We're a start-up selling to research groups and field teams who want to try their own sensors and software outdoors, and who lose months building something to carry them. I need a radio-driven robot base with four driven wheels and nothing on top. The first five must be with users this spring, then about 40 a year, so please nothing that takes months to source.

It carries 27 kg. Users bring their own decks, which stand on four M6 posts at 280 by 100 mm. The ground is rough: with one wheel 130 mm higher than the other three, all four must still touch. I want 80 mm clear under the belly on the flat, at least 1.5 m/s, and a turn on the spot on dry concrete with the full load. For doors and vans keep it within 780 mm wide and 850 mm long, and under 40 kg empty so two people can lift it. It runs on 24 V and draws 280 W in steady driving. Half an hour of hard driving per charge is enough if spare batteries go in on site with one hand tool. Our chargers give 29 V at 2 A through an XT60 plug. Expect wet grass and puddle splash, but no rain or hosing. If the radio link drops, it stops.

Parts and labour have to stay under $1,600. We'll build it in a small metalworking shop with one welder and one fitter, and there's no money for moulds or dies.

The designer's answer:

## What the ground does to it

I plan for 33 kg empty, so 60 kg laden, or 147 N a wheel with the load in the middle. The estimate is already 33.8 kg without the parts still missing, so these loads must be worked out again with the final mass. Three cases size the structure:

- **Bump.** I take 3 g, or 441 N a wheel, and 498 N where a deck's payload stands over one side.
- **Turn on the spot.** At a friction of 0.8 each tyre drags with 118 N. With a 508 mm wheelbase and a 625 mm track, the part along the wheel is 118 × 254/403 = 74 N, or 9.4 N m at a 127 mm radius. With the payload over one side's deck posts, that side's wheels carry 166 N each and need 10.7 N m.
- **Standing on two wheels across a diagonal.** Each carries 294 N, so the frame is twisted by 294 × 0.254 × cos 18° = 71 N m. I use 72.

## Keeping four wheels down

| Layout | With one wheel 130 mm up | Result |
|---|---|---|
| Rigid frame | Another wheel hangs and its drive is lost | Fails the brief |
| Four sprung arms | Works, but the springs must suit both 33 and 60 kg | Four arms, springs and dampers to buy and fit |
| Rocking front axle | Rocks asin(130/625) = 12° | Two different frames; the body stands on a triangle |
| Two halves on a cross shaft | Rocks asin(130/508) = 15° | One frame built twice, one shaft |

I choose two halves. Each has a side rail, a tray, a battery and two wheel drives. One welding fixture then serves 80 like frames a year. I allow 18° each way.

The deck stands on the far tray alone, because posts on both halves would lock the pivot. The price is that the deck pitches with that half.

## The shaft and its stops

The wheels stand outside the load, so the shaft must keep the halves from folding inward. Standing, its bending moment is at most 294 N × 0.3125 m = 92 N m. In a 19 mm shaft that is 92,000/673 = 137 MPa, and 410 MPa at 3 g. Mild steel would bend. Tempered 42CrMo4 yields at 650 MPa or more. A 15 mm shaft would see about 830 MPa.

Each half turns on two bronze bushes, at the rail's outer wall and at the tray's inner wall, about 234 mm apart. Acetal washers take thrust, and set collars close the ends with 0.2 mm of play each.

Two steel stops on the far tray reach over the near tray's wall. A rubber pad meets a sloped anvil there, 137 mm out: 72/0.137 = 526 N, or 1.8 MPa on 19 by 15 mm. A block behind each stop leads its moment into the tray's end wall.

## Four motors, no chains

One motor a side with a chain would need about 21 N m from one gearbox, plus sprockets and tensioners. Four 52 mm planetary gear motors, 26:1, drive the wheels directly. Each gives 2.3 N m steadily at 136 rpm and 12 N m for short. The driver's 25 A a side holds each pair to that; a motor that jams alone can take 21 A and give 20 N m until its breaker opens. That overloads its gearbox, so each motor needs a current limit of its own.

The motor hangs inside the rail and a 6004 bearing outside. The gearbox's shaft is the axle's second support, 82 mm from the bearing. I take 320 N as its limit, to be confirmed by the supplier.

- With the bearing in the rail's outer wall, 65 mm from the wheel's plane, a laden turn could put 166 × 65/55 + 103 × 127/55 = 434 N on it.
- So a housing carries the bearing out to the hub, 37.5 mm from that plane. The same sum gives 76 + 160 = 236 N.

The 63.5 mm rail follows from this housing: its 50 mm spigot would cut a 50 mm tube's wall in two. The same bore lets the motor's screws through, as their heads span 48.5 mm.

## Batteries and wires

Two 12 V 18 Ah sealed lead batteries weigh 10.2 kg. Lithium would be lighter, but the cost aim speaks against it, and the mass limit asks for it only if the missing parts weigh too much. Each lies over the shaft, 3.9 mm clear, on four rubber-padded risers under one strap.

Each has its own 40 A fuse and XT60 plug. Current runs through a power board and main switch to a bought two-channel driver, and each motor has a 5 A thermal breaker. The two pairs that join the halves arch freely between grommets near the pivot. A panel XT60 socket takes the charger, behind a 5 A fuse that isn't drawn.

A bystander must be able to stop the base, and a toggle is hard to find and flip while it moves. So the main switch is an emergency button, red and 40 mm wide. Pushed, it latches and cuts the supply of all four motors; pulled, it resets, which is to be done with the radio's sticks centred. The driver must also stay off until it has seen them centred, which its supplier has to confirm. It must break 50 A at 24 V, and its size is to be confirmed by the supplier. It faces rearward from the near half's panel, 207 mm above the ground and 183 mm in from the tyres' ends, so a deck must leave a hand's way to it. A push of 100 N bends the panel with 84 MPa, about half of what its sheet stands.

## Forty a year from a metal shop

| Pieces | Material | Process | What it asks |
|---|---|---|---|
| Side rails | 6061-T6 tube | Saw, mill | Seats bored after welding |
| Trays, straps | 5052-H32, 3.04 mm | Laser, brake | 4 mm inside bends |
| Guards, switch panel | 5052-H32, 2.28 mm | Laser, brake for the guards | Clinch nuts for threads |
| Pivot plates | 6061-T6, 6.35 mm | Laser | Reamed after welding |
| Risers, stop blocks, anvils | 6061-T6 | Saw, drill or slot | Stock sections |
| Motor plates; bearing housings | 6061-T6 | Mill; turn and mill | Spigots that centre |
| Pivot shaft | 42CrMo4 | Turn, grind | One diameter |
| Bushes | Phosphor bronze | Turn | Flange cut with the bore |
| Travel stops | S355 | Laser, one bend, zinc | 6 mm inside bend |
| Axles | C45 | Turn, mill, broach | Cross hole ends the blind keyway |
| Hub bosses; flanges | S235 | Turn; laser; weld, powder coat | Bore reamed after welding |
| Pads, buffers, washers | EPDM, foam, acetal | Cut | Flat or one section |
| Power board | FR4 | Etch, solder, varnish | Contacts masked |

Motors, whole wheels, bearings, batteries, collars, driver, receiver, switch, connectors and fixings are bought from stock.

## Building and servicing it

1. Weld each frame, straighten it, then bore the rail and ream the pivot plate in line. Welding can't pull the seats off after that.
2. Press in the bushes; fit guards and motors.
3. Slide each axle in with its bearing and housing as one cartridge. Its set screw is reached through the rail's open end.
4. Wire the trays, thread both halves on the shaft and lock the collars.
5. Fit wheels, then batteries. Test direction, radio loss and the emergency button with the wheels raised.

A battery comes out after two M5 screws and one plug.

## Check against the brief

- **27 kg payload:** not met yet, and to be tested. The pivot shaft holds at 3 g and the gearbox shafts in a laden turn, but the tray's floor under the deck posts isn't worked out, and a side skid on two wheels overloads a gearbox shaft.
- **Deck posts:** met, four M6 clearance holes at 280 by 100 mm.
- **One wheel 130 mm up:** met, about 155 mm at the stop. A deck that reaches over the near half must leave it room: its rail rises to 124 mm, its emergency button to 155 mm and its tyres to 205 mm above the pivot.
- **80 mm clearance:** met, 89 mm under the ends of the strap screws on level ground.
- **1.5 m/s:** met, 136/60 × π × 0.254 = 1.81 m/s.
- **Laden turn on concrete:** to be tested. At a friction of 0.8 it needs 10.7 of 12 N m, or 11.8 if the base grows to 40 kg, but the concrete may grip harder, and a long turn may open a breaker.
- **780 by 850 mm:** met, 701 by 762 mm over the tyres.
- **Under 40 kg:** not shown yet, 33.8 kg without the wires, the electrics' cover, second bearings and brakes, which must stay under 6 kg together.
- **24 V, 280 W:** at risk. The motors take 4 × 2.9 A × 24 V = 278 W, and the current that holds the brakes named below open comes on top.
- **Half an hour:** to be tested. With 60% of capacity at this current, 18 × 0.6/11.6 = 0.9 h.
- **Battery change with one tool:** met on the bare base, one hex key. The batteries lift out upward, so a deck over them must have an opening or come off first. Each spare needs its own leads, fuse and plug, and the strap screws' thread lock must be renewed.
- **Charger:** the XT60 on the panel fits, but its 5 A fuse isn't in the model yet and must go in before release.
- **Splash:** to be tested. The trays drain and the board is varnished, but there is no enclosure. The driver and the barrier strip need a cover, still to be designed.
- **Stop on radio loss:** not met on a slope, where it creeps until the brakes named below are in. On the flat it is to be tested; driver and receiver both have a failsafe.
- **First five this spring:** at risk, as the second bearings and brakes named below have still to be designed and tested. Delivery is to be confirmed with the suppliers; no piece waits for a mould or die.
- **$1,600:** not costed. Lead batteries, stock drives, like halves and no dies serve it. Parts must be priced, and the welder's and fitter's hours worked out, which must also show whether they can build 40 a year.

These weak spots are still open:

- Laden, it climbs only 3 to 5° without a pause: 4 × 2.3/0.127 = 72 N, less rolling drag of 4 to 7% of its weight. The buyer has yet to say which slopes it must climb; steeper ones need stronger motors.
- On ground that grips above about 0.9, or 0.8 if the base grows to 40 kg, it may not turn with a loaded deck. Dry concrete can grip that well, so a stronger gearbox with a higher current limit, or a shorter wheelbase, has to be worked out.

Two things I don't accept, and they must change:

- A side skid while laden on two wheels puts about 500 N on a gearbox shaft, above its 320 N. Each axle needs a second bearing of its own and a coupling that gives sideways, so that the gearbox passes torque alone; the room in the rail and the added cost have to be worked out.
- There is no parking brake, so switched off it can roll on a slope. Both halves need spring-applied brakes that close when the power or the radio link is lost; only 23 mm is free between the motors' rear ends, so their place has to be worked out, as do their torque, current and cost. They must be fed through the emergency button, so that a push closes them; until then a push only lets the base coast, and on a slope it can roll on.

The model below still lacks the second bearings, the brakes, a current limit for each motor, the charger's fuse and the electrics' cover. I won't release a base to users until all of these are in and tested, together with the emergency button.

design.py (build123d, millimetres) builds the pieces and their assembly, and ends with product, the parts list, where each made piece names the folder of its shop programs. Its other words: bodies: what moves as one, the first standing still; joins: how the copies of a body hold; joints: a tree, each at 0 in the pose drawn; holds_by: the pair that keeps a setting, or hand, or load; flexible: thin and springy; stops: copies that meet at the end of a range; couples: gears, screws, belts and cables; rolls: how it runs on the floor; cables: drawn only; order: each copy with the way it comes from, and how far; show: about six seconds of the product at work; set: formed after fitting; along: threaded on before the wire is fixed; carries: the load of its use; yearly: how many are made in a year; spec: the ratings, loads, sizes and flows of such a product; drives: what moves each axis; tools: tool points with their payload; unit: two parts of one bought reducer or screw; tolerances: datums, sizes and fits that matter, by piece. Part 1 of 3:

FILE: design.py
"""Four-wheel-drive centre-pivot robot base: two like half frames that rock on one cross shaft."""

import math

from build123d import *


# In a half frame the origin is the middle of the pivot, x runs along the rail, y outward, z up.

# ---- Main sizes
WHEELBASE, TRACK = 508, 625
ROCK = 18
AXLE_X, WHEEL_Y = WHEELBASE / 2, TRACK / 2
THIN, SHEET, PLATE = 2.28, 3.04, 6.35
THIN_BEND, SHEET_BEND = 2.5, 4  # inside radii
EDGE, ROOT = 0.5, 0.5  # lead-in chamfer; radius at turned shoulders
CLEAR = {3: 3.4, 5: 5.5, 6: 6.6, 8: 8.5}
PITCH = {3: 0.5, 4: 0.7, 5: 0.8, 6: 1, 8: 1.25, 12: 1}

# ---- Side rail: 2 1/2 x 1/8 inch square tube
RAIL_L, RAIL, RAIL_WALL, RAIL_R = 609.6, 63.5, 3.175, 2
RAIL_IN = 184
RAIL_OUT, RAIL_Y = RAIL_IN + RAIL, RAIL_IN + RAIL / 2

# ---- Tray
TRAY_X, TRAY_IN, TRAY_H = 165.1, 8.6, 50.8
TRAY_BOTTOM = -RAIL / 2
FLOOR, TRAY_TOP = TRAY_BOTTOM + SHEET, TRAY_BOTTOM + TRAY_H
CORNER_GAP, CORNER_RELIEF = 0.5, 2
TENON_H, TENON_L, MORTISE_W = 16, 3, 4  # the end walls reach into the rail, which sets the tray for welding
GROMMET_HOLE, GROMMET_BORE, GROMMET_D, GROMMET_LIP = 13, 10, 17, 1.5
END_GROMMET = (168, -5)  # (y, z) in the end walls
MID_GROMMET_X, MID_GROMMET_Z = {"motors": -32, "battery": -50}, -8  # in the inner wall, for the two pairs that cross the pivot
CLINCH_HOLE, STANDOFF_HOLE, STANDOFF_L = 6.4, 4.2, 10  # self-clinching M5 nut and M3 standoff
RIVET_NUT_D, RIVET_NUT_L, RIVET_NUT_THREAD = 7, 10, 6  # M5 with a thin countersunk head, as set
DECK_HOLES, DECK_AT = (280, 100), (0, 90)  # M6, for the posts of the user's deck; it stands on the far tray alone, so the pivot stays free

# ---- Pivot
SHAFT_D = 19
BUSH_BORE, BUSH_D, PRESS = 19.1, 25.4, 0.06  # pressing closes the bore by 0.03
BUSH_FLANGE_D, BUSH_FLANGE = 30, 1.5
BUSH_NOSE_D, BUSH_LAND, BUSH_RELIEF_D = 25, 20, 20
CENTRE_BUSH_L, CENTRE_LAND, CENTRE_BUSH_HOLE = 9, 5, 27  # a short land lets the tray's wall flex under load
PIVOT_PLATE, PIVOT_PLATE_R = 38, 6  # welded to the inner wall, then reamed in line with the rail's seats
WASHER_D, WASHER_BORE, WASHER_T, PIVOT_PLAY = 33, 19.4, 1.5, 0.2
COLLAR_BORE, COLLAR_D, COLLAR_W = 19.05, 31.75, 12.7  # set collar for a 3/4 inch shaft
COLLAR_Y = RAIL_OUT + BUSH_FLANGE + WASHER_T + PIVOT_PLAY
SHAFT_L, SHAFT_CHAMFER = 530, 1

# ---- Travel stop: reaches over the other tray's inner wall
STOP_X, STOP_W, STOP_T, STOP_BEND, STOP_REACH = 140, 25.4, 4.76, 6, 20
STOP_SCREW_Z, STOP_FOOT_Z = -8, -15
DOWEL_D, DOWEL_L, DOWEL_Z, DOWEL_GRIP, DOWEL_HOLE, DOWEL_DEPTH = 6, 14, 8, 3.3, 6.1, 3.6  # keeps the stop from turning on its screw
STOP_BLOCK, STOP_BLOCK_Z = (35, 9, 35), -19  # leads the stop's moment into the tray's end wall
STOP_PAD = (19, 15, 4)
ANVIL_X, ANVIL_L, ANVIL_W, ANVIL_LAND, ANVIL_SLOT = 148.5, 25, 16, 2, (3.4, 6)  # rides on the near tray's wall and meets the pad flat
STOP_Z = (TRAY_TOP + ANVIL_LAND) * math.cos(math.radians(ROCK)) + (ANVIL_X + ANVIL_L / 2) * math.sin(math.radians(ROCK)) + STOP_PAD[2]
STOP_TOP = STOP_Z + STOP_T

# ---- Battery: 12 V 18 Ah block, lying with its terminals toward the middle
BATTERY, BATTERY_R, BATTERY_Y = (181, 167, 76), 3, TRAY_IN + SHEET
LID, LID_STEP = 22, 0.5
POST_X, POST_Z, POST_D, POST_NOTCH = 78, 63, 13, (25, 12, 26)
WAVE_T = 0.5  # spring washer under a terminal's bolt
LUG_T, LUG_L, LUG_D, LUG_BARREL, LUG_LIFT = 1, 20, 5.6, 7.5, 3.9  # ring terminal: where its barrel begins, and how high its middle lies
LUG_DROP = {-1: 16, 1: 60}  # how far the plus and the minus lead point down
SLEEVE_D, SLEEVE_END, BOOT_WALL, BOOT_NOSE = 7.6, 29, 1.2, 16  # heat-shrink over barrel and wire, and the boot over both
RISER, RISER_WALL, RISER_L, RISER_X = 38.1, 1.6, 30, 75  # a hard seat under each corner of the battery
RISER_Y = {32: 0, 162: 90}  # and its turn: the motor leads run through the outer two
PAD = (28, 28, 4)  # solid rubber, which keeps the battery 3.9 off the shaft
STRAP_PAD, STRAP_SQUEEZE = (160, 50, 5), 1.5  # closed-cell foam: 280 N on a battery, and room for one that is 1 mm off size
BUFFER_L, BUFFER_T, BUFFER_LIP, BUFFER_Z = 110, 4, 1, (13, 21, 31)  # bevelled foam on the rail: it steers the battery in, with 1.4 of play
BATTERY_Z = FLOOR + RISER + PAD[2]
STRAP_W, STRAP_Y, STRAP_IN = 63.5, 109, 92
STRAP_UNDER = BATTERY_Z + BATTERY[2] + STRAP_PAD[2] - STRAP_SQUEEZE
STRAP_H = STRAP_UNDER + SHEET - FLOOR
STRAP_FOOT_W, STRAP_FOOT_X, STRAP_SCREW_X, STRAP_TAPER = 33, 116, 107, (14, 34)

# ---- Motor guard: from its axle, x toward the end of the rail
GUARD_Y = (21, 177)
GUARD_NOSE, GUARD_TOP, GUARD_CHAMFER = 38, 13, 19
GUARD_BACK, GUARD_BOTTOM = TRAY_X - AXLE_X, TRAY_BOTTOM - THIN
GUARD_FLANGE_Y, GUARD_FLANGE_TOP, GUARD_FLANGE_R, GUARD_CORNER = (33, 156), 7.5, 10, 4
GUARD_SCREW_Y, GUARD_SCREW_Z = (62, 122), -7  # driven from inside the tray, between the risers
GUARD_TAB_X, GUARD_TAB_W, GUARD_TAB_TOP, GUARD_TAB_SCREW_Z = -54, 26, -3, -14

# ---- Gear motor: from the gearbox's face, z outward. 52 mm planetary gearbox face
GEARBOX_D, GEARBOX_L, GEARBOX_SEAMS = 52, 59, (-33, -47)
PILOT_D, PILOT_H, MOTOR_CIRCLE, CASE_CIRCLE = 32, 3, 40, 43
OUTPUT_D, OUTPUT_L, MOTOR_KEY, MOTOR_KEY_Z = 12, 25.1, (4, 16, 2.5), 14.6  # key DIN 6885 A: width, length, depth in the shaft
RING_D, SUN_D, STAGE_Z, STAGE_W = 38, 9.3, (-54, -36), 11  # pitch circles of both stages
STAGE_RATIO = 1 + RING_D / SUN_D
MOTOR_D, MOTOR_L, MOTOR_CAP = 54, 107, 8
ARMATURE_D, ARMATURE_Z, SPINDLE_D = 36, (-132, -77), 8
MOTOR_END = -GEARBOX_L - MOTOR_L
TIE_SCREW_CIRCLE, TIE_SCREW_ANGLE, LEAD_Z = 42, 48, 19
TIE_Y, TIE_W, TIE_T = 114, 3.6, 1.1
LEAD_EXIT, LEAD_LIE = {"far half": 0, "near half": 90}, 30  # from the motor's top toward the tray: where its leads leave, and where they are tied
MOTOR_Y = RAIL_IN - PLATE
MOTOR_PLATE, MOTOR_PLATE_R = (66, 56), 8
PLATE_SPIGOT_D, PLATE_BORE, SPIGOT_H, SPIGOT_PLAY = 31, 27, 3, 0.05

BEARING_BORE, BEARING_D, BEARING_W, BEARING_Y = 20, 42, 12, 269
HOUSING_SPIGOT_D, HOUSING_FLANGE_D, HOUSING_FLATS, HOUSING_BOSS_D = 50, 82, 58, 52
HOUSING_L, HOUSING_LIP_D, HOUSING_MOUTH_D = 36.5, 37, 42.4
HOUSING_SCREWS = (58, 38)
BORE_RING_D, BORE_RING_T, BORE_GROOVE_W = 44.5, 1.75, 1.85  # DIN 472 42 x 1.75

# ---- Axle and hub
AXLE_Y, AXLE_END_Y, COUPLING_D, SEAT_D = 183, 313.5, 25, 19
COUPLING_BORE_L, COUPLING_DRILL_L, COUPLING_KEYWAY_L = 23, 30, 20
KEYWAY_RELIEF_D, SET_SCREW_D = 5, 4  # the blind keyway runs out in a cross hole
JOURNAL_FIT, SEAT_PLAY, KEY_ROOM = 0.01, 0.03, 0.3
HUB_KEY, HUB_KEY_Y = (6, 22, 3.5), 295  # DIN 6885 A
SHAFT_GROOVE_D, SHAFT_RING_T, SHAFT_GROOVE_W, HUB_PLAY = 18, 1.2, 1.3, 0.2  # DIN 471 19 x 1.2
HUB_Y, HUB_D, HUB_PILOT_D, HUB_RECESS_D, HUB_RECESS = BEARING_Y + BEARING_W, 39, 35, 30, 4
HUB_FLANGE, HUB_FLANGE_T, HUB_FLANGE_R, HUB_FLANGE_BORE = 68, 4.76, 9, 35.6
HUB_NOSE_D, HUB_NOSE_L = 27, 4.5  # reaches through the housing's lip to the bearing's inner ring
SHAFT_GROOVE_Y = AXLE_END_Y - HUB_RECESS + HUB_PLAY

# ---- Wheel, bought whole: 3.00-4 tyre at 1.5 bar on a 4 inch split rim; from its middle plane, z outward
RIM_T, RIM_BEND, RIM_SEAT_D, RIM_D, RIM_W, RIM_FLARE = 1.9, 3.5, 101.6, 124, 25, 12
RIM_BORE, BOLT_CIRCLE, RIM_PLATE_D = 35.4, 70, 86
VALVE_R, VALVE_D, VALVE_L, VALVE_LEAN, VALVE_NOTCH = 42, 7, 32, 16, (11, 4.5)  # it leans away from the rim, for a pump's chuck of 22
TYRE_R, TYRE_W, CROWN_R, TYRE_WALL, TUBE_WALL = 127, 76, 45, 4, 1
TREAD_COUNT, TREAD_ROW, TREAD_DEPTH = 32, 9.4, 2.8
FINE_RIBS, FINE_RIB_PITCH, FINE_RIB_H = 3, 2.2, 0.6  # round the sidewall, under the shoulder
WHEEL_TURN, VALVE_TURN = (20, 0, -19, -25), -45

# ---- Electrics
BOARD, BOARD_T, BOARD_R, BOARD_AT, BOARD_HOLES, BOARD_HOLE_D = (60, 60), 1.6, 3, (-127, 60), (52, 52), 3.2
BOARD_Z = TRAY_BOTTOM + STANDOFF_L
SOCKETS = {"battery": (3, -12, -90), "switch": (-22, 0, 90), "driver": (3, 12, 90), "charge": (12, -25, 0)}  # on the board: x, y, way to the minus pole
XT60, XT30 = (15.5, 8, 24, 7.2, 4.5), (10.2, 5.2, 18, 5, 1.8)  # length, width, height when mated, pitch, hole for a pin
DRIVER, DRIVER_HOLES, DRIVER_PITCH, DRIVER_TERMINAL_Z = (52, 74, 6), (44, 58), 7.5, 13
DRIVER_AT = (52, 98)  # in the shelter of the near battery, its terminals toward the shaft
RECEIVER, RECEIVER_AT = (12, 34, 21), (97, 2)
STRIP, STRIP_EAR, STRIP_PITCH, STRIP_HOLES = (54, 22, 14), 4, 14, 44
STRIP_AT = (MID_GROMMET_X["motors"], DRIVER_AT[1])
HEADER, HEADER_Y = (13, 8, 8.5), -29  # the driver's signal input
HOLDER, HOLDER_CAP = (36, 17, 14), (26, 12, 16)  # sealed in-line holder for a blade fuse or breaker
FUSE_Y, BREAKER_AT = 42, (33, 172)  # on the battery's end; on the floor by the rail
PACK_SOCKET_AT, PACK_SOCKET_L, PACK_PLUG_L, PACK_PIN = (106, 60), 14, 16, (3.5, 7)  # XT60 on each tray's floor, where its battery plugs in
MOTOR_WIRE, POWER_WIRE, SIGNAL_WIRE = 2.4, 4, 1.2  # 16 AWG, 12 AWG, servo ribbon
CLIP, CLIP_X, CLIP_ROOM = (14, 22, 1.8), (-18, 65), 4.4  # holds the battery pair on the floor
ANCHOR, ANCHOR_AT = (13, 2, 13), (60, 162)  # a tie's mount on the battery's lid, and how far along the plus lead each stands
RUN_Y = 155  # the motors' black wires, beside the breakers
ARCH_Z = {"motors": 32, "battery": 43}  # how high each pair arches over the pivot
TWIN, POWER_TWIN = MOTOR_WIRE / 2 + 0.3, POWER_WIRE / 2 + 0.2  # each wire of a pair, off the pair's middle

# ---- Switch panel: (y, z) on the rear wall of the near tray
PANEL_X = TRAY_X + THIN
PANEL_Y, PANEL_Z, PANEL_NECK, PANEL_R = (52, 156), (-17, 104), (110, 38), 3
SWITCH_AT, SWITCH_BODY, SWITCH_HOLE, SWITCH_PITCH = (80, 80), (40, 40, 40), 12.3, 20
SWITCH_LUG, PLUNGER_D, PLUNGER_L = (18, 6), 8, 26  # its terminals: how far behind the panel, and their length
EMERGENCY_BUTTON = (40, 14, 17)  # width, height, and how far it stands off the panel's inner face
CHARGE_AT, CHARGE_FLANGE, CHARGE_HOLE, CHARGE_SCREWS, CHARGE_L = (136, 25), (34, 15.8, 2.5), (16.2, 8.7), 25, 16

BASE = (Align.CENTER, Align.CENTER, Align.MIN)
TOP = (Align.CENTER, Align.CENTER, Align.MAX)


def plane_x(x):
    """A sketch plane across x, with (y, z) as its coordinates."""
    return Plane.YZ.offset(x)


def plane_y(y):
    """A sketch plane across y, with (x, z) as its coordinates; it looks inward."""
    return Plane.XZ.offset(-y)


def grid(size, centre=(0, 0)):
    return [(centre[0] + i * size[0] / 2, centre[1] + k * size[1] / 2) for i, k in ((1, 1), (-1, 1), (-1, -1), (1, -1))]


def polar(d, start, count=4):
    return [(d / 2 * math.cos(a), d / 2 * math.sin(a)) for a in (math.radians(start + 360 * k / count) for k in range(count))]


def outline(points, plane=Plane.XZ):
    """A sketch through (u, v) corners; a third number rounds that corner."""
    with BuildSketch(plane) as sketch:
        with BuildLine():
            Polyline(*[p[:2] for p in points], close=True)
        make_face()
        for u, v, radius in (p for p in points if len(p) == 3):
            fillet(sketch.vertices().sort_by_distance((u, v, 0))[0], radius)
    return sketch.sketch


def skins(line, thickness, radius):
    """The left and the right face of a sheet whose left face follows the line, bent to that inside radius."""
    ways = [(Vector(b) - Vector(a)).normalized() for a, b in zip(line, line[1:])]
    left, right = [], []
    for point, before, after in zip(line, [ways[0], *ways], [*ways, ways[-1]]):
        mitre = (before + after) * (thickness / (1 + before.dot(after)))
        turn = before.cross(after).Z
        radii = [(), ()] if abs(turn) < 1e-9 else [(radius,), (radius + thickness,)][:: 1 if turn > 0 else -1]
        left.append((*point, *radii[0]))
        right.append((point[0] + mitre.Y, point[1] - mitre.X, *radii[1]))
    return left, right


def bent(line, thickness, radius, plane=Plane.XZ):
    left, right = skins(line, thickness, radius)
    return outline(left + right[::-1], plane)


# ======== Half frame

RAIL_TAB_HOLES = [(end * (AXLE_X + GUARD_TAB_X), GUARD_TAB_SCREW_Z) for end in (-1, 1)]
MORTISES, MORTISE_L = [(end * (TRAY_X - SHEET / 2), 0) for end in (-1, 1)], TENON_H + MORTISE_W


def make_side_rail():
    inner, outer, through = plane_y(-RAIL / 2), plane_y(RAIL / 2), RAIL_WALL + 1
    with BuildPart() as rail:
        with BuildSketch(Plane.YZ):
            RectangleRounded(RAIL, RAIL, RAIL_R)
            Rectangle(RAIL - 2 * RAIL_WALL, RAIL - 2 * RAIL_WALL, mode=Mode.SUBTRACT)
        extrude(amount=RAIL_L / 2, both=True)
        with BuildSketch(inner):
            Circle(BUSH_NOSE_D / 2)
            for x in (-AXLE_X, AXLE_X):
                with Locations((x, 0)):
                    Circle(PLATE_SPIGOT_D / 2)
                    with Locations(*polar(MOTOR_CIRCLE, 45)):
                        Circle(CLEAR[5] / 2)
            with Locations(*RAIL_TAB_HOLES):
                Circle(RIVET_NUT_D / 2)
            with Locations(*MORTISES):
                SlotOverall(MORTISE_L, MORTISE_W, rotation=90)
        extrude(amount=-through, mode=Mode.SUBTRACT)
        with BuildSketch(outer):
            Circle(BUSH_D / 2)
            for x in (-AXLE_X, AXLE_X):
                with Locations((x, 0)):
                    Circle(HOUSING_SPIGOT_D / 2)
                    with Locations(*grid(HOUSING_SCREWS)):
                        Circle(RIVET_NUT_D / 2)
        extrude(amount=through, mode=Mode.SUBTRACT)
        for face in (rail.faces().sort_by(Axis.Y)[k] for k in (0, -1)):
            chamfer([e for w in face.inner_wires() for e in w.edges() if e.is_closed and e.radius > CLEAR[6] / 2], EDGE)
    return rail.part


TRAY_BEND = SHEET + SHEET_BEND
TRAY_SHOULDER = TRAY_BOTTOM + TRAY_BEND + CORNER_RELIEF
INNER_WALL_X, END_WALL_Y = TRAY_X - SHEET - CORNER_GAP, TRAY_IN + SHEET
INNER_WALL_HOLES = [(0, 0, CENTRE_BUSH_HOLE), *[(x, MID_GROMMET_Z, GROMMET_HOLE) for x in MID_GROMMET_X.values()],
                    *[(end * STOP_X, STOP_SCREW_Z, CLEAR[6]) for end in (-1, 1)]]
DOWEL_HOLES = [(end * STOP_X, DOWEL_Z, DOWEL_HOLE) for end in (-1, 1)]
DRIVER_SCREWS = grid(DRIVER_HOLES[::-1], DRIVER_AT)
STRIP_SCREWS = [(STRIP_AT[0] + side * STRIP_HOLES / 2, STRIP_AT[1]) for side in (-1, 1)]
PACK_SCREWS = [(PACK_SOCKET_AT[0], PACK_SOCKET_AT[1] + side * CHARGE_SCREWS / 2) for side in (-1, 1)]
CLINCH_HOLES = [*[(end * STRAP_SCREW_X, STRAP_Y, CLINCH_HOLE) for end in (-1, 1)], *[(*at, STANDOFF_HOLE) for at in grid(BOARD_HOLES, BOARD_AT)]]
FLOOR_HOLES = [*[(*at, CLEAR[3]) for at in DRIVER_SCREWS + STRIP_SCREWS + PACK_SCREWS],
               *[(*at, CLEAR[6]) for at in grid(DECK_HOLES, DECK_AT)]]  # six or more stay open in each tray, and drain it


def make_tray():
    floor_x, floor_y = TRAY_X - TRAY_BEND, TRAY_IN + TRAY_BEND
    with BuildPart() as tray:
        # Floor with both end walls, then the inner wall; the rail closes the fourth side.
        section = [(TRAY_X, TRAY_TOP), (TRAY_X, TRAY_BOTTOM), (-TRAY_X, TRAY_BOTTOM), (-TRAY_X, TRAY_TOP)]
        extrude(bent(section, SHEET, SHEET_BEND, plane_y(RAIL_IN)), RAIL_IN - floor_y, dir=(0, -1, 0))
        section = [(floor_y + SHEET, TRAY_BOTTOM), (TRAY_IN, TRAY_BOTTOM), (TRAY_IN, TRAY_TOP)]
        extrude(bent(section, SHEET, SHEET_BEND, Plane.YZ), floor_x, both=True)
        # Above the bends the walls widen to meet; these corners are welded shut inside, and drawn with their gap
        with Locations((0, TRAY_IN + SHEET / 2, TRAY_TOP)):
            Box(2 * INNER_WALL_X, SHEET, TRAY_TOP - TRAY_SHOULDER, align=TOP)
        with Locations(*[(end * (TRAY_X - SHEET / 2), (END_WALL_Y + RAIL_IN) / 2, TRAY_TOP) for end in (-1, 1)]):
            Box(SHEET, RAIL_IN - END_WALL_Y, TRAY_TOP - TRAY_SHOULDER, align=TOP)
        with Locations(*[(x, RAIL_IN + TENON_L / 2, z) for x, z in MORTISES]):
            Box(SHEET, TENON_L, TENON_H)
        with BuildSketch(plane_y(TRAY_IN)):
            for x, z, d in INNER_WALL_HOLES + DOWEL_HOLES:
                with Locations((x, z)):
                    Circle(d / 2)
        extrude(amount=-SHEET, mode=Mode.SUBTRACT)
        with BuildSketch(Plane.YZ):
            with Locations(END_GROMMET):
                Circle(GROMMET_HOLE / 2)
            with Locations(*[(y, GUARD_SCREW_Z) for y in GUARD_SCREW_Y]):
                Circle(CLEAR[6] / 2)
        extrude(amount=TRAY_X, both=True, mode=Mode.SUBTRACT)
        with BuildSketch(Plane.XY.offset(TRAY_BOTTOM)):
            for x, y, d in CLINCH_HOLES + FLOOR_HOLES:
                with Locations((x, y)):
                    Circle(d / 2)
        extrude(amount=SHEET, mode=Mode.SUBTRACT)
    return tray.part


def make_battery_riser():
    with BuildPart() as riser:
        with BuildSketch(Plane.XZ):
            Rectangle(RISER, RISER)
            Rectangle(RISER - 2 * RISER_WALL, RISER - 2 * RISER_WALL, mode=Mode.SUBTRACT)
        extrude(amount=RISER_L / 2, both=True)
    return riser.part


def make_battery_pad():
    with BuildPart() as pad:
        with BuildSketch():
            RectangleRounded(PAD[0], PAD[1], 3)
        extrude(amount=PAD[2])
    return pad.part


BUFFER_SECTION = [(0, BUFFER_Z[0]), (0, BUFFER_Z[2]), (-BUFFER_LIP, BUFFER_Z[2]), (-BUFFER_T, BUFFER_Z[1]), (-BUFFER_T, BUFFER_Z[0])]


def make_battery_buffer():
    """y = 0 is its glued face."""
    with BuildPart() as buffer:
        extrude(outline(BUFFER_SECTION, Plane.YZ), BUFFER_L / 2, both=True)
    return buffer.part


def make_strap_pad():
    with BuildPart() as pad:
        with BuildSketch():
            RectangleRounded(STRAP_PAD[0], STRAP_PAD[1], 3)
        extrude(amount=STRAP_PAD[2])
    return pad.part


def make_battery_strap():
    leg = STRAP_IN + SHEET
    half = [(STRAP_FOOT_X, SHEET), (leg, SHEET), (leg, STRAP_H)]
    side = [(STRAP_FOOT_W / 2, 0), (STRAP_FOOT_W / 2, STRAP_TAPER[0]), (STRAP_W / 2, STRAP_TAPER[1]), (STRAP_W / 2, STRAP_H)]
    with BuildPart() as strap:
        extrude(bent([(-x, z) for x, z in half] + half[::-1], SHEET, SHEET_BEND), STRAP_W / 2, both=True)
        extrude(outline(side + [(-y, z) for y, z in side[::-1]], Plane.YZ), STRAP_FOOT_X, both=True, mode=Mode.INTERSECT)
        ends = strap.edges().filter_by(Axis.Z).group_by(Axis.X)
        fillet(ends[0] + ends[-1], GUARD_CORNER)
        with Locations((-STRAP_SCREW_X, 0), (STRAP_SCREW_X, 0)):
            Cylinder(CLEAR[5] / 2, SHEET, align=BASE, mode=Mode.SUBTRACT)
    return strap.part


GUARD_SECTION = [(GUARD_NOSE, GUARD_TOP), (GUARD_NOSE, GUARD_BOTTOM + GUARD_CHAMFER), (GUARD_NOSE - GUARD_CHAMFER, GUARD_BOTTOM),
                 (GUARD_BACK, GUARD_BOTTOM), (GUARD_BACK, GUARD_FLANGE_TOP)]


def make_motor_guard_right():
    """A trough round the motor, screwed to the tray's end wall and by a tab to the rail."""
    with BuildPart() as guard:
        extrude(bent(GUARD_SECTION, THIN, THIN_BEND, plane_y(GUARD_Y[1])), GUARD_Y[1] - GUARD_Y[0], dir=(0, -1, 0))
        with BuildSketch(Plane.XY):
            with Locations((GUARD_BACK, sum(GUARD_Y) / 2)):
                Rectangle(2 * (THIN + THIN_BEND + CORNER_RELIEF), GUARD_Y[1] - GUARD_Y[0])
            with Locations((GUARD_BACK, sum(GUARD_FLANGE_Y) / 2)):
                Rectangle(RAIL, GUARD_FLANGE_Y[1] - GUARD_FLANGE_Y[0], mode=Mode.SUBTRACT)
        extrude(amount=RAIL, both=True, mode=Mode.SUBTRACT)
        tab = [(RAIL_IN, GUARD_TAB_TOP), (RAIL_IN, GUARD_BOTTOM), (GUARD_Y[1] - THIN, GUARD_BOTTOM)]
        extrude(bent(tab, THIN, THIN_BEND, plane_x(GUARD_TAB_X)), GUARD_TAB_W / 2, both=True)
        for top, across, radius in ((GUARD_TOP, Axis.X, GUARD_CORNER), (GUARD_FLANGE_TOP, Axis.X, GUARD_FLANGE_R), (GUARD_TAB_TOP, Axis.Y, GUARD_CORNER)):
            fillet([e for e in guard.edges().filter_by(across) if abs(e.center().Z - top) < 1e-6], radius)
        with BuildSketch(plane_x(GUARD_BACK)):
            with Locations(*[(y, GUARD_SCREW_Z) for y in GUARD_SCREW_Y]):
                Circle(CLINCH_HOLE / 2)
        extrude(amount=THIN, mode=Mode.SUBTRACT)
        with BuildSketch(plane_y(RAIL_IN)):
            with Locations((GUARD_TAB_X, GUARD_TAB_SCREW_Z)):
                Circle(CLEAR[6] / 2)
        extrude(amount=THIN, mode=Mode.SUBTRACT)
    return guard.part


def make_motor_guard_left():
    with BuildPart() as guard:
        add(make_motor_guard_right())
        mirror(about=Plane.YZ, mode=Mode.REPLACE)
    return guard.part


PANEL_OUTLINE = [(y, z, PANEL_R) for y, z in ((PANEL_Y[0], PANEL_Z[0]), (PANEL_Y[1], PANEL_Z[0]), (PANEL_Y[1], PANEL_NECK[1]),
                                              PANEL_NECK, (PANEL_NECK[0], PANEL_Z[1]), (PANEL_Y[0], PANEL_Z[1]))]
SOCKET_SCREWS = [(CHARGE_AT[0] + side * CHARGE_SCREWS / 2, CHARGE_AT[1]) for side in (-1, 1)]


def make_switch_panel():
    with BuildPart() as panel:
        extrude(outline(PANEL_OUTLINE, Plane.XY), THIN, dir=(0, 0, 1))
        with BuildSketch():
            with Locations(*[(y, GUARD_SCREW_Z) for y in GUARD_SCREW_Y]):
                Circle(CLINCH_HOLE / 2)
            with Locations(SWITCH_AT):
                Circle(SWITCH_HOLE / 2)
            with Locations(CHARGE_AT):
                RectangleRounded(*CHARGE_HOLE, 1)
            with Locations(*SOCKET_SCREWS):
                Circle(CLEAR[3] / 2)
        extrude(amount=THIN, mode=Mode.SUBTRACT)
    return panel.part


# ======== Pivot


def make_pivot_shaft():
    with BuildPart() as shaft:
        Cylinder(SHAFT_D / 2, SHAFT_L)
        chamfer(shaft.edges().filter_by(GeomType.CIRCLE), SHAFT_CHAMFER)
    return shaft.part


# Turned outlines are (radius, z), from the end that is cut first. The bushes have z = 0 under the flange.
BUSH_R, NOSE_R = (BUSH_D + PRESS) / 2, (BUSH_NOSE_D + PRESS) / 2
BUSH_HEAD = [(BUSH_FLANGE_D / 2, 0), (BUSH_FLANGE_D / 2, -BUSH_FLANGE)]
RAIL_BUSH_OUT = [(NOSE_R - EDGE, RAIL), (NOSE_R, RAIL - 3 * EDGE), (NOSE_R, 7), (BUSH_R, 6), (BUSH_R, 0, ROOT), *BUSH_HEAD]
RAIL_BUSH_IN = [(BUSH_RELIEF_D / 2 + EDGE, RAIL), (BUSH_RELIEF_D / 2, RAIL - EDGE), (BUSH_RELIEF_D / 2, BUSH_LAND + 1), (BUSH_BORE / 2, BUSH_LAND)]
CENTRE_BUSH_OUT = [(NOSE_R - EDGE, CENTRE_BUSH_L), (NOSE_R, CENTRE_BUSH_L - 3 * EDGE), (NOSE_R, 0, ROOT), *BUSH_HEAD]
CENTRE_BUSH_IN = [(BUSH_RELIEF_D / 2 + EDGE, CENTRE_BUSH_L), (BUSH_RELIEF_D / 2, CENTRE_BUSH_L - EDGE), (BUSH_RELIEF_D / 2, CENTRE_LAND + 1),
                  (BUSH_BORE / 2, CENTRE_LAND)]
BUSH_MOUTH = [(BUSH_BORE / 2 + EDGE, -BUSH_FLANGE), (BUSH_BORE / 2, EDGE - BUSH_FLANGE)]


def make_rail_bush():
    """Pressed through both walls of the rail; its outer end bears on the shaft, and the rest holds grease."""
    with BuildPart() as bush:
        revolve(outline(RAIL_BUSH_OUT + BUSH_MOUTH + RAIL_BUSH_IN[::-1]), Axis.Z)
    return bush.part


def make_centre_bush():
    with BuildPart() as bush:
        revolve(outline(CENTRE_BUSH_OUT + BUSH_MOUTH + CENTRE_BUSH_IN[::-1]), Axis.Z)
    return bush.part


def make_pivot_plate():
    """z = 0 is the face that the bush goes in from."""
    with BuildPart() as plate:
        with BuildSketch():
            RectangleRounded(PIVOT_PLATE, PIVOT_PLATE, PIVOT_PLATE_R)
            Circle(BUSH_NOSE_D / 2, mode=Mode.SUBTRACT)
        extrude(amount=PLATE)
        chamfer(plate.faces().sort_by(Axis.Z)[0].inner_wires()[0].edges(), EDGE)
    return plate.part


def make_thrust_washer():
    with BuildPart() as washer:
        with BuildSketch():
            Circle(WASHER_D / 2)
            Circle(WASHER_BORE / 2, mode=Mode.SUBTRACT)
        extrude(amount=WASHER_T)
    return washer.part


def make_shaft_collar():
    with BuildPart() as collar:
        with BuildSketch():
            Circle(COLLAR_D / 2)
            Circle(COLLAR_BORE / 2, mode=Mode.SUBTRACT)
        extrude(amount=COLLAR_W)
        chamfer(collar.edges().filter_by(GeomType.CIRCLE), 0.8)
        with Locations(Location((0, 0, COLLAR_W / 2), (0, 90, 0))):
            Cylinder(6 / 2, COLLAR_D, align=BASE, mode=Mode.SUBTRACT)
    return collar.part


def make_travel_stop():
    section = [(TRAY_IN, STOP_FOOT_Z), (TRAY_IN, STOP_TOP), (-STOP_REACH, STOP_TOP)]
    with BuildPart() as stop:
        extrude(bent(section[::-1], STOP_T, STOP_BEND, Plane.YZ), STOP_W / 2, both=True)
        with BuildSketch(plane_y(TRAY_IN)):
            with Locations((0, STOP_FOOT_Z)):
                Circle(STOP_W / 2)
        extrude(amount=STOP_T)
        with Locations(plane_y(TRAY_IN) * Pos(0, STOP_SCREW_Z)):
            Cylinder(CLEAR[6] / 2, STOP_T, align=BASE, mode=Mode.SUBTRACT)
        with Locations(plane_y(TRAY_IN) * Pos(0, DOWEL_Z)):
            Cylinder(DOWEL_HOLE / 2, DOWEL_DEPTH, align=BASE, mode=Mode.SUBTRACT)
    return stop.part


def make_stop_pad():
    """Rubber of 80 Shore A, pressed square to its glued face."""
    with BuildPart() as pad:
        with BuildSketch():
            RectangleRounded(STOP_PAD[0], STOP_PAD[1], 1)
        extrude(amount=STOP_PAD[2])
    return pad.part


ANVIL_RISE = ANVIL_L * math.tan(math.radians(ROCK))


def make_stop_anvil():
    """Welded astride the wall; z = 0 lies on the wall's top, and x points away from the pivot."""
    half, (width, depth) = ANVIL_L / 2, ANVIL_SLOT
    with BuildPart() as anvil:
        extrude(outline([(-half, -depth), (half, -depth), (half, ANVIL_LAND), (-half, ANVIL_LAND + ANVIL_RISE)]), ANVIL_W / 2, both=True)
        Box(ANVIL_L, width, depth, align=TOP, mode=Mode.SUBTRACT)
    return anvil.part


STOP_BLOCK_END, DOWEL_REAM = TRAY_X - SHEET - STOP_X, DOWEL_D - 0.03


def make_stop_block():
    """Welded into the tray's corner; x = 0 is the middle of the stop."""
    with BuildPart() as block:
        with Locations((STOP_BLOCK_END, 0, STOP_BLOCK_Z)):
            Box(*STOP_BLOCK, align=(Align.MAX, Align.CENTER, Align.MIN))
        with BuildSketch(Plane.XZ):
            with Locations((0, STOP_SCREW_Z)):
                Circle(CLEAR[6] / 2)
            with Locations((0, DOWEL_Z)):
                Circle(DOWEL_REAM / 2)
        extrude(amount=STOP_BLOCK[1], both=True, mode=Mode.SUBTRACT)
    return block.part


# ======== Wheel drive


def make_motor_plate():
    """Centres the gearbox's pilot on the bore in the rail's inner wall."""
    with BuildPart() as plate:
        with BuildSketch():
            RectangleRounded(*MOTOR_PLATE, MOTOR_PLATE_R)
        extrude(amount=PLATE)
        Cylinder((PLATE_SPIGOT_D - SPIGOT_PLAY) / 2, PLATE + SPIGOT_H, align=BASE)
        chamfer(plate.edges().sort_by(Axis.Z)[-1], EDGE)
        Cylinder(PLATE_BORE / 2, PLATE + SPIGOT_H, align=BASE, mode=Mode.SUBTRACT)
        Cylinder(PILOT_D / 2, PILOT_H + EDGE, align=BASE, mode=Mode.SUBTRACT)
        chamfer(plate.faces().sort_by(Axis.Z)[0].inner_wires()[0].edges(), EDGE)
        with Locations(*polar(MOTOR_CIRCLE, 45)):
            Cylinder(CLEAR[5] / 2, PLATE, align=BASE, mode=Mode.SUBTRACT)
    return plate.part


# The housing has z = 0 on the rail's outer face.
SEAT_Z = BEARING_Y - RAIL_OUT
BORE_GROOVE_Z = SEAT_Z - BORE_GROOVE_W
SPIGOT_R = (HOUSING_SPIGOT_D - SPIGOT_PLAY) / 2
HOUSING_SPIGOT = [(SPIGOT_R - EDGE, -SPIGOT_H), (SPIGOT_R, EDGE - SPIGOT_H), (SPIGOT_R, 0, ROOT), (HOUSING_FLANGE_D / 2, 0)]
HOUSING_BOSS = [(HOUSING_BOSS_D / 2 - 1, HOUSING_L), (HOUSING_BOSS_D / 2, HOUSING_L - 1), (HOUSING_BOSS_D / 2, PLATE, ROOT), (HOUSING_FLANGE_D / 2, PLATE)]
HOUSING_BORE = [(HOUSING_MOUTH_D / 2 + EDGE, -SPIGOT_H), (HOUSING_MOUTH_D / 2, EDGE - SPIGOT_H), (HOUSING_MOUTH_D / 2, BORE_GROOVE_Z - 2),
                (BEARING_D / 2, BORE_GROOVE_Z - 1), (BEARING_D / 2, SEAT_Z + BEARING_W, ROOT), (HOUSING_LIP_D / 2, SEAT_Z + BEARING_W),
                (HOUSING_LIP_D / 2, HOUSING_L)]


def make_bearing_housing():
    with BuildPart() as housing:
        revolve(outline(HOUSING_SPIGOT + HOUSING_BOSS[::-1] + HOUSING_BORE[::-1]), Axis.Z)
        with Locations((0, 0, BORE_GROOVE_Z)):
            Cylinder(BORE_RING_D / 2, BORE_GROOVE_W, align=BASE, mode=Mode.SUBTRACT)
        Box(2 * HOUSING_FLANGE_D, HOUSING_FLATS, 4 * HOUSING_L, mode=Mode.INTERSECT)
        with Locations(*grid(HOUSING_SCREWS)):
            Cylinder(CLEAR[5] / 2, PLATE, align=BASE, mode=Mode.SUBTRACT)
    return housing.part


# The axle has z = 0 at its coupling end, and both keys toward +x.
AXLE_L, SHOULDER_Z = AXLE_END_Y - AXLE_Y, BEARING_Y - AXLE_Y
JOURNAL_R, SEAT_R, JOURNAL_END = (BEARING_BORE + JOURNAL_FIT) / 2, (SEAT_D - SEAT_PLAY) / 2, SHOULDER_Z + BEARING_W - EDGE
SET_SCREW_Z, KEYWAY_RELIEF_Z = MOTOR_Y + MOTOR_KEY_Z - AXLE_Y, COUPLING_KEYWAY_L + 0.5
AXLE_OUT = [(SEAT_R - EDGE, AXLE_L), (SEAT_R, AXLE_L - EDGE), (SEAT_R, JOURNAL_END), (JOURNAL_R, JOURNAL_END - 1),
            (JOURNAL_R, SHOULDER_Z, ROOT), (COUPLING_D / 2, SHOULDER_Z)]
AXLE_TAIL = [(COUPLING_D / 2, EDGE), (COUPLING_D / 2 - EDGE, 0)]
COUPLING_DRILL = OUTPUT_D - 0.3


def key_top(d, key):
    """How far from the axis a key's back lies."""
    return d / 2 - key[2] + key[0]


def key_seat(d, key, z):
    """The sketch of a key's seat in a shaft along z, at its floor."""
    with BuildSketch(plane_x(d / 2 - key[2])) as seat:
        with Locations((0, z)):
            SlotOverall(key[1], key[0], rotation=90)
    return seat.sketch


def make_axle():
    point = COUPLING_DRILL / 2 / math.tan(math.radians(70))
    bore = [(OUTPUT_D / 2 + EDGE, 0), (OUTPUT_D / 2, EDGE), (OUTPUT_D / 2, COUPLING_BORE_L), (COUPLING_DRILL / 2, COUPLING_BORE_L),
            (COUPLING_DRILL / 2, COUPLING_DRILL_L - point), (0, COUPLING_DRILL_L), (0, AXLE_L)]
    with BuildPart() as axle:
        revolve(outline(AXLE_OUT + AXLE_TAIL + bore), Axis.Z)
        with BuildSketch(Plane.XY.offset(SHAFT_GROOVE_Y - AXLE_Y)):
            Circle(SEAT_D)
            Circle(SHAFT_GROOVE_D / 2, mode=Mode.SUBTRACT)
        extrude(amount=SHAFT_GROOVE_W, mode=Mode.SUBTRACT)
        Box(key_top(OUTPUT_D, MOTOR_KEY) + KEY_ROOM, MOTOR_KEY[0], COUPLING_KEYWAY_L, align=(Align.MIN, Align.CENTER, Align.MIN), mode=Mode.SUBTRACT)
        extrude(key_seat(SEAT_D, HUB_KEY, HUB_KEY_Y - AXLE_Y), SEAT_D, mode=Mode.SUBTRACT)
        with Locations(Location((0, 0, SET_SCREW_Z), (0, 90, 0))):
            Cylinder(SET_SCREW_D / 2, COUPLING_D, align=BASE, mode=Mode.SUBTRACT)
        with Locations(Location((0, 0, KEYWAY_RELIEF_Z), (0, 90, 0))):
            Cylinder(KEYWAY_RELIEF_D / 2, COUPLING_D, align=BASE, mode=Mode.SUBTRACT)
    return axle.part


# The hub has z = 0 at its inner end.
HUB_L, HUB_STEP_Z = AXLE_END_Y - HUB_Y, WHEEL_Y - RIM_T - HUB_FLANGE_T - HUB_Y
HUB_OUT = [(HUB_PILOT_D / 2 - EDGE, HUB_L), (HUB_PILOT_D / 2, HUB_L - EDGE), (HUB_PILOT_D / 2, HUB_STEP_Z, ROOT), (HUB_D / 2, HUB_STEP_Z)]
HUB_TAIL = [(HUB_D / 2, HUB_NOSE_L + 1), (HUB_D / 2 - 1, HUB_NOSE_L), (HUB_NOSE_D / 2, HUB_NOSE_L, ROOT), (HUB_NOSE_D / 2, EDGE), (HUB_NOSE_D / 2 - EDGE, 0)]
HUB_IN = [(HUB_RECESS_D / 2, HUB_L), (HUB_RECESS_D / 2, HUB_L - HUB_RECESS, ROOT), (SEAT_D / 2, HUB_L - HUB_RECESS)]
HUB_MOUTH = [(SEAT_D / 2 + 0.8, 0), (SEAT_D / 2, 0.8)]


def make_hub_boss():
    with BuildPart() as boss:
        revolve(outline(HUB_OUT + HUB_TAIL + HUB_MOUTH + HUB_IN[::-1]), Axis.Z)
        Box(key_top(SEAT_D, HUB_KEY) + KEY_ROOM, HUB_KEY[0], HUB_L, align=(Align.MIN, Align.CENTER, Align.MIN), mode=Mode.SUBTRACT)
    return boss.part


def make_hub_flange():
    """Welded to the boss on its inner face, so that the rim seats flat."""
    with BuildPart() as flange:
        with BuildSketch():
            RectangleRounded(HUB_FLANGE, HUB_FLANGE, HUB_FLANGE_R)
            Circle(HUB_FLANGE_BORE / 2, mode=Mode.SUBTRACT)
            with Locations(*polar(BOLT_CIRCLE, 45)):
                Circle(CLEAR[8] / 2, mode=Mode.SUBTRACT)
        extrude(amount=HUB_FLANGE_T)
    return flange.part


# ======== Bought: wheel with rim, tyre and tube

RIM_RISE = (RIM_D - RIM_SEAT_D) / 2 * math.tan(math.radians(RIM_FLARE))
RIM_LINE = [(RIM_D / 2, RIM_W + RIM_RISE), (RIM_SEAT_D / 2, RIM_W), (RIM_SEAT_D / 2, 0), (RIM_BORE / 2, 0)]  # the tyre's side


def make_rim_half():
    with BuildPart() as rim:
        revolve(bent(RIM_LINE, RIM_T, RIM_BEND), Axis.Z)
        with Locations(*polar(BOLT_CIRCLE, 45)):
            Cylinder(CLEAR[8] / 2, RIM_T, align=BASE, mode=Mode.SUBTRACT)
        with BuildSketch():
            SlotCenterPoint((RIM_D / 2, 0), (VALVE_R, 0), VALVE_NOTCH[0])
        extrude(amount=VALVE_NOTCH[1], mode=Mode.SUBTRACT)
    return rim.part


def make_rim_plate():
    """Stiffens the outer web, under the bolts' heads."""
    with BuildPart() as plate:
        with BuildSketch():
            Circle(RIM_PLATE_D / 2)
            Circle(RIM_BORE / 2, mode=Mode.SUBTRACT)
            with Locations(*polar(BOLT_CIRCLE, 45)):
                Circle(CLEAR[8] / 2, mode=Mode.SUBTRACT)
            SlotCenterPoint((RIM_D / 2, 0), (VALVE_R - 1, 0), VALVE_NOTCH[0], mode=Mode.SUBTRACT)
        extrude(amount=RIM_T)
    return plate.part


SHOULDER, SIDE_RIB = (104, 35), (70, 34)  # (radius, half width) where the tread ends, and of the ring by the rim
BEAD_Z = RIM_W - 4


def tread_line(depth):
    """From the middle of the crown to the shoulder, so far under the tread's face."""
    at = lambda angle: (TYRE_R - CROWN_R + (CROWN_R - depth) * math.cos(math.radians(angle)), (CROWN_R - depth) * math.sin(math.radians(angle)))
    ThreePointArc(at(0), at(15), at(30))
    ThreePointArc(at(30), (114.5 - 0.55 * depth, 29.8 - 0.55 * depth), (SHOULDER[0], SHOULDER[1] - 0.3 * depth))


def air_line(wall):
    """Half of the tyre's hollow, or of a room so much smaller."""
    crown, bead = TYRE_R - TREAD_DEPTH - TYRE_WALL - wall, RIM_SEAT_D / 2 + wall
    widest = (88, TYRE_W / 2 - TYRE_WALL - wall)
    ThreePointArc((crown, 0), (111 - 0.7 * wall, 23.5 - 0.7 * wall), widest)
    ThreePointArc(widest, (72, 29.5 - 1.1 * wall), (60, 19 - 1.4 * wall))
    Line((60, 19 - 1.4 * wall), (bead, 16 - 1.1 * wall))
    return (crown, 0), (bead, 16 - 1.1 * wall)


def make_tyre():
    pitch = 2 * math.pi * TYRE_R / TREAD_COUNT
    quarter = [(0.39 * pitch, 0.12 * TREAD_ROW), (0.19 * pitch, 0.37 * TREAD_ROW), (0.07 * pitch, 0.76 * TREAD_ROW)]
    half = quarter + [(-t, z) for t, z in quarter[::-1]]
    block = half + [(-t, -z) for t, z in half]
    lug = [(0.07 * pitch, 2.24 * TREAD_ROW), (0.39 * pitch, 2.9 * TREAD_ROW), (0.34 * pitch, TYRE_W / 2),
           (0.14 * pitch, TYRE_W / 2), (0.14 * pitch, 3.15 * TREAD_ROW), (0.09 * pitch, 3.15 * TREAD_ROW), (0.09 * pitch, TYRE_W / 2)]
    lug += [(-t, z) for t, z in lug[::-1]]
    rows = [(row, [(t, z + row * TREAD_ROW) for t, z in block]) for row in range(-2, 3)]
    rows += [(3, [(t, side * z) for t, z in lug]) for side in (-1, 1)]
    step = 360 / TREAD_COUNT
    with BuildPart() as band:
        with BuildSketch(Plane.XZ.rotated((0, 0, -1.5 * step))):
            with BuildLine():
                tread_line(0)
                Polyline(SHOULDER, (SHOULDER[0], SHOULDER[1] - 3), (116, 20), (122, 0))
                mirror(about=Plane.XZ)
            make_face()
        revolve(axis=Axis.Z, revolution_arc=3 * step)
    knobs = []
    for row, corners in rows:
        with BuildPart() as knob:
            extrude(outline(corners, plane_x(TYRE_R + 1)), TYRE_W / 2, dir=(-1, 0, 0))
            add(band.part, mode=Mode.INTERSECT)
        knobs += [Rot(0, 0, angle) * knob.part for angle in ((step / 2,) if row % 2 else (0, step))]
    with BuildPart() as sector:
        with BuildSketch(Plane.XZ):
            with BuildLine():
                tread_line(TREAD_DEPTH)
                rib = (SHOULDER[0] - 4.5, SHOULDER[1] + 1.2)
                Polyline((SHOULDER[0], SHOULDER[1] - 0.3 * TREAD_DEPTH), (SHOULDER[0] - 1, SHOULDER[1] + 1.2), (SHOULDER[0] - 4, SHOULDER[1] + 2), rib)
                fine = [(rib[0] - k * FINE_RIB_PITCH / 2, rib[1] + 0.22 * k + FINE_RIB_H * (k % 2)) for k in range(2 * FINE_RIBS + 1)]
                Polyline(*fine)
                ThreePointArc(fine[-1], (86, TYRE_W / 2), SIDE_RIB)
                _, toe = air_line(0)
                Polyline(SIDE_RIB, (SIDE_RIB[0] - 1, SIDE_RIB[1] + 0.5), (RIM_D / 2 + 1.5, RIM_W + 5), RIM_LINE[0],
                         (RIM_SEAT_D / 2 + 3.5, RIM_W + 0.7), (RIM_SEAT_D / 2, BEAD_Z), toe)
                mirror(about=Plane.XZ)
            make_face()
        revolve(axis=Axis.Z, revolution_arc=step)
        add(knobs)
        ends = [Plane.XZ, Plane.XZ.rotated((0, 0, step))]
        split(bisect_by=ends[0], keep=Keep.BOTTOM)
        split(bisect_by=ends[1], keep=Keep.TOP)
    skin = [face for face in sector.faces() if not any(end.contains(face.center()) for end in ends)]
    return Solid(Shell([Rot(0, 0, k * step) * face for k in range(TREAD_COUNT) for face in skin]))


def make_inner_tube():
    lean = math.radians(VALVE_LEAN)
    tip = (VALVE_R - VALVE_L * math.sin(lean), VALVE_L * math.cos(lean))
    with BuildPart() as tube:
        with BuildSketch(Plane.XZ):
            for wall, mode in ((0.1, Mode.ADD), (0.1 + TUBE_WALL, Mode.SUBTRACT)):
                with BuildLine():
                    _, toe = air_line(wall)
                    Line(toe, (toe[0], 0))
                    mirror(about=Plane.XZ)
                make_face(mode=mode)
        revolve(axis=Axis.Z)
        with BuildLine(Plane.XZ) as stem:
            FilletPolyline((RIM_SEAT_D / 2 + 0.8, 0), (VALVE_R, 0), tip, radius=5)
        with BuildSketch(plane_x(RIM_SEAT_D / 2 + 0.8)):
            Circle(VALVE_D / 2)
        sweep(path=stem.line)
        with Locations(Location((tip[0], 0, tip[1]), (0, -VALVE_LEAN, 0))):
            Cylinder(VALVE_D / 2 + 1, 10, align=TOP)
    return tube.part


# ======== Bought: gear motor; its gears are drawn at their pitch circles and its tie screws as heads

GAP = 0.1
PLANET_D, PLANET_CIRCLE = (RING_D - SUN_D) / 2, (RING_D + SUN_D) / 2
CARRIER_D, CARRIER_T = 33, 5


def make_gearbox_case():
    with BuildPart() as case:
        Cylinder(GEARBOX_D / 2, GEARBOX_L, align=TOP)
        Cylinder(PILOT_D / 2 - 0.01, PILOT_H, align=BASE)
        with BuildSketch(*[Plane.XY.offset(z) for z in GEARBOX_SEAMS]):
            Circle(GEARBOX_D)
            Circle(GEARBOX_D / 2 - EDGE, mode=Mode.SUBTRACT)
        extrude(amount=0.8, mode=Mode.SUBTRACT)
        with Locations((0, 0, STAGE_Z[0] - 1)):
            Cylinder(RING_D / 2, STAGE_Z[1] - STAGE_Z[0] + STAGE_W + CARRIER_T + 1 + GAP, align=BASE, mode=Mode.SUBTRACT)
        Cylinder(OUTPUT_D / 2 + 0.02, 2 * GEARBOX_L, mode=Mode.SUBTRACT)
        with Locations(*polar(MOTOR_CIRCLE, 45)):
            Cylinder(5 / 2, 10, align=TOP, mode=Mode.SUBTRACT)
        with BuildSketch():
            with Locations(*polar(CASE_CIRCLE, 0)):
                Circle(3.7)
                Circle(3.4, mode=Mode.SUBTRACT)
                RegularPolygon(1.5, 6, major_radius=False)
        extrude(amount=-3, mode=Mode.SUBTRACT)
    return case.part


def planet_stage(z):
    """Three planets and their carrier."""
    with Locations(*[(x, y, z) for x, y in polar(PLANET_CIRCLE, 0, 3)]):
        Cylinder(PLANET_D / 2 - GAP, STAGE_W - 1, align=BASE)
        Cylinder(2.5, STAGE_W, align=BASE)
    with Locations((0, 0, z + STAGE_W)):
        Cylinder(CARRIER_D / 2, CARRIER_T, align=BASE)


def make_gearbox_first_stage():
    with BuildPart() as stage:
        planet_stage(STAGE_Z[0])
        with Locations((0, 0, STAGE_Z[0] + STAGE_W)):
            Cylinder(SUN_D / 2, STAGE_Z[1] - STAGE_Z[0] - GAP, align=BASE)
    return stage.part


def make_gearbox_output():
    with BuildPart() as output:
        planet_stage(STAGE_Z[1])
        with Locations((0, 0, OUTPUT_L)):
            Cylinder(OUTPUT_D / 2 - 0.005, OUTPUT_L - STAGE_Z[1] - STAGE_W, align=TOP)
            chamfer(output.edges().sort_by(Axis.Z)[-1], EDGE)
            Cylinder(2, 10, align=TOP, mode=Mode.SUBTRACT)
        with Locations((0, 0, PILOT_H + GAP)):
            Cylinder(8.5, 1, align=BASE)
        extrude(key_seat(OUTPUT_D, MOTOR_KEY, MOTOR_KEY_Z), OUTPUT_D, mode=Mode.SUBTRACT)
    return output.part


COMMUTATOR_D, COMMUTATOR_Z, END_BEARING = 18, MOTOR_END + MOTOR_CAP + 2, (13, 5)


def make_motor_can():
    with BuildPart() as can:
        with Locations((0, 0, MOTOR_END)):
            Cylinder(MOTOR_D / 2, MOTOR_L, align=BASE)
        chamfer(can.edges().filter_by(GeomType.CIRCLE), 1)
        with Locations((0, 0, MOTOR_END + MOTOR_CAP)):
            Cylinder(MOTOR_D / 2 - 2.5, MOTOR_L - 2 * MOTOR_CAP, align=BASE, mode=Mode.SUBTRACT)
        with BuildSketch(Plane.XY.offset(ARMATURE_Z[0])):  # two magnets
            Circle(MOTOR_D / 2 - 1)
            Circle(ARMATURE_D / 2 + 0.5, mode=Mode.SUBTRACT)
            Rectangle(MOTOR_D, 14, rotation=-TIE_SCREW_ANGLE, mode=Mode.SUBTRACT)
        extrude(amount=ARMATURE_Z[1] - ARMATURE_Z[0])
        with BuildSketch(Plane.XY.offset(COMMUTATOR_Z + 2)):  # two brushes
            Rectangle(6, MOTOR_D - 3)
            Circle(COMMUTATOR_D / 2 + GAP, mode=Mode.SUBTRACT)
        extrude(amount=8)
        with Locations((0, 0, MOTOR_END)):
            Cylinder(SPINDLE_D / 2 + 0.02, MOTOR_L, align=BASE, mode=Mode.SUBTRACT)
            Cylinder(END_BEARING[0] / 2, END_BEARING[1], align=BASE, mode=Mode.SUBTRACT)
            with Locations(*polar(TIE_SCREW_CIRCLE, TIE_SCREW_ANGLE, 2)):
                Cylinder(3.5, 2, align=BASE, mode=Mode.SUBTRACT)
            with Locations((0, LEAD_Z)):
                Cylinder(3.5, 1, align=BASE, mode=Mode.SUBTRACT)
    return can.part

def make_motor_armature():
    with BuildPart() as armature:
        with Locations((0, 0, MOTOR_END + 0.5)):
            Cylinder(SPINDLE_D / 2, STAGE_Z[0] - MOTOR_END, align=BASE)
        with Locations((0, 0, COMMUTATOR_Z - 2 + GAP)):
            Cylinder(COMMUTATOR_D / 2, 14, align=BASE)
        with Locations((0, 0, sum(ARMATURE_Z) / 2)):
            Cylinder(ARMATURE_D / 2 - 3, ARMATURE_Z[1] - ARMATURE_Z[0] + 16)  # windings
            Cylinder(ARMATURE_D / 2, ARMATURE_Z[1] - ARMATURE_Z[0])
        with Locations((0, 0, STAGE_Z[0])):
            Cylinder(SUN_D / 2, STAGE_W - GAP, align=BASE)
    return armature.part


def make_motor_end_bearing():
    with BuildPart() as bearing:
        with BuildSketch():
            Circle(END_BEARING[0] / 2)
            Circle(SPINDLE_D / 2 + 0.02, mode=Mode.SUBTRACT)
        extrude(amount=END_BEARING[1])
    return bearing.part


def make_motor_tie_screw():
    with BuildPart() as head:
        Cylinder(3.3, 2.6, align=TOP)
        fillet(head.edges().sort_by(Axis.Z)[0], 1.2)
        with BuildSketch(Plane.XY.offset(-2.6)):
            Rectangle(3.6, 0.8)
            Rectangle(0.8, 3.6)
        extrude(amount=1.4, mode=Mode.SUBTRACT)
    return head.part


def make_cable_tie():
    lift = MOTOR_D / 2 + MOTOR_WIRE + 0.4
    with BuildPart() as tie:
        with BuildSketch():
            for t, mode in ((TIE_T, Mode.ADD), (0, Mode.SUBTRACT)):
                (x, y), _ = polar(MOTOR_D + 2 * t, 61, 2)
                with BuildLine():
                    ThreePointArc((-x, y), (0, -MOTOR_D / 2 - t), (x, y))
                    Polyline((x, y), (MOTOR_WIRE, lift + t), (-MOTOR_WIRE, lift + t), (-x, y))
                make_face(mode=mode)
        extrude(amount=TIE_W / 2, both=True)
    return tie.part


# ======== Bought: standard parts

HEX = {3: (5.5, 2, 2.4, 4), 5: (8, 3.5, 4.7, 6.2), 6: (10, 4, 5.2, 7), 8: (13, 5.3, 6.8, 9.2), 12: (18, 7.5, 6, 6)}  # flats, head, nut, lock nut
BUTTON = {3: (5.7, 1.65, 2), 5: (9.5, 2.75, 3), 6: (10.5, 3.3, 4)}  # head, height, key
CAP = {5: (8.5, 5, 4)}


def shank(d, length):
    tip = min(0.6, 0.12 * d)
    revolve(outline([(0, 0), (d / 2, 0), (d / 2, tip - length), (d / 2 - tip, -length), (0, -length)]), Axis.Z)


def hex_socket(key, top, depth):
    with BuildSketch(Plane.XY.offset(top)) as socket:
        RegularPolygon(key / 2, 6, major_radius=False)
    return extrude(socket.sketch, -depth, mode=Mode.PRIVATE)


def hexagon(flats, height):
    corner, edge = flats / math.sqrt(3), 0.06 * flats
    with BuildPart() as body:
        with BuildSketch():
            RegularPolygon(flats / 2, 6, major_radius=False)
        extrude(amount=height)
        revolve(outline([(0, 0), (flats / 2 - GAP, 0), (corner + GAP, edge), (corner + GAP, height - edge), (flats / 2 - GAP, height), (0, height)]),
                Axis.Z, mode=Mode.INTERSECT)
    return body.part


def make_cap_screw(d, length):
    head, height, key = CAP[d]
    with BuildPart() as screw:
        Cylinder(head / 2, height, align=BASE)
        chamfer(screw.edges().sort_by(Axis.Z)[-1], 0.4)
        shank(d, length)
        add(hex_socket(key, height, 0.55 * height), mode=Mode.SUBTRACT)
    return screw.part


def make_button_screw(d, length):
    head, height, key = BUTTON[d]
    with BuildPart() as screw:
        with BuildSketch(Plane.XZ):
            with BuildLine():
                Polyline((0.21 * head, height), (0, height), (0, 0), (head / 2, 0), (head / 2, 0.15 * height))
                RadiusArc((head / 2, 0.15 * height), (0.21 * head, height), -0.55 * head)
            make_face()
        revolve(axis=Axis.Z)
        shank(d, length)
        add(hex_socket(key, height, 0.6 * height), mode=Mode.SUBTRACT)
    return screw.part


def make_hex_bolt(d, length):
    with BuildPart() as bolt:
        add(hexagon(*HEX[d][:2]))
        shank(d, length)
    return bolt.part


def make_set_screw(d, length):
    with BuildPart() as screw:
        shank(d, length)
        add(hex_socket(d / 2, 0, 0.39 * length), mode=Mode.SUBTRACT)
    return screw.part


def make_nut(d):
    flats, _, height, overall = HEX[d]
    with BuildPart() as nut:
        add(hexagon(flats, height))
        if overall > height:
            with Locations((0, 0, height)):
                Cone(0.47 * flats, 0.4 * flats, overall - height, align=BASE)
        Cylinder(d / 2, overall, align=BASE, mode=Mode.SUBTRACT)
    return nut.part


def make_washer(thickness):
    with BuildPart() as washer:
        with BuildSketch():
            Circle(10 / 2)
            Circle(5.3 / 2, mode=Mode.SUBTRACT)
        extrude(amount=thickness)
    return washer.part


def make_dowel():
    with BuildPart() as dowel:
        Cylinder(DOWEL_D / 2, DOWEL_L, align=BASE)
        chamfer(dowel.edges().filter_by(GeomType.CIRCLE), EDGE)
    return dowel.part


def make_clinch_nut():
    with BuildPart() as nut:
        Cylinder(8.7 / 2, 2, align=BASE)
        Cylinder(CLINCH_HOLE / 2, 0.9, align=TOP)
        Cylinder(5 / 2, 4, mode=Mode.SUBTRACT)
    return nut.part
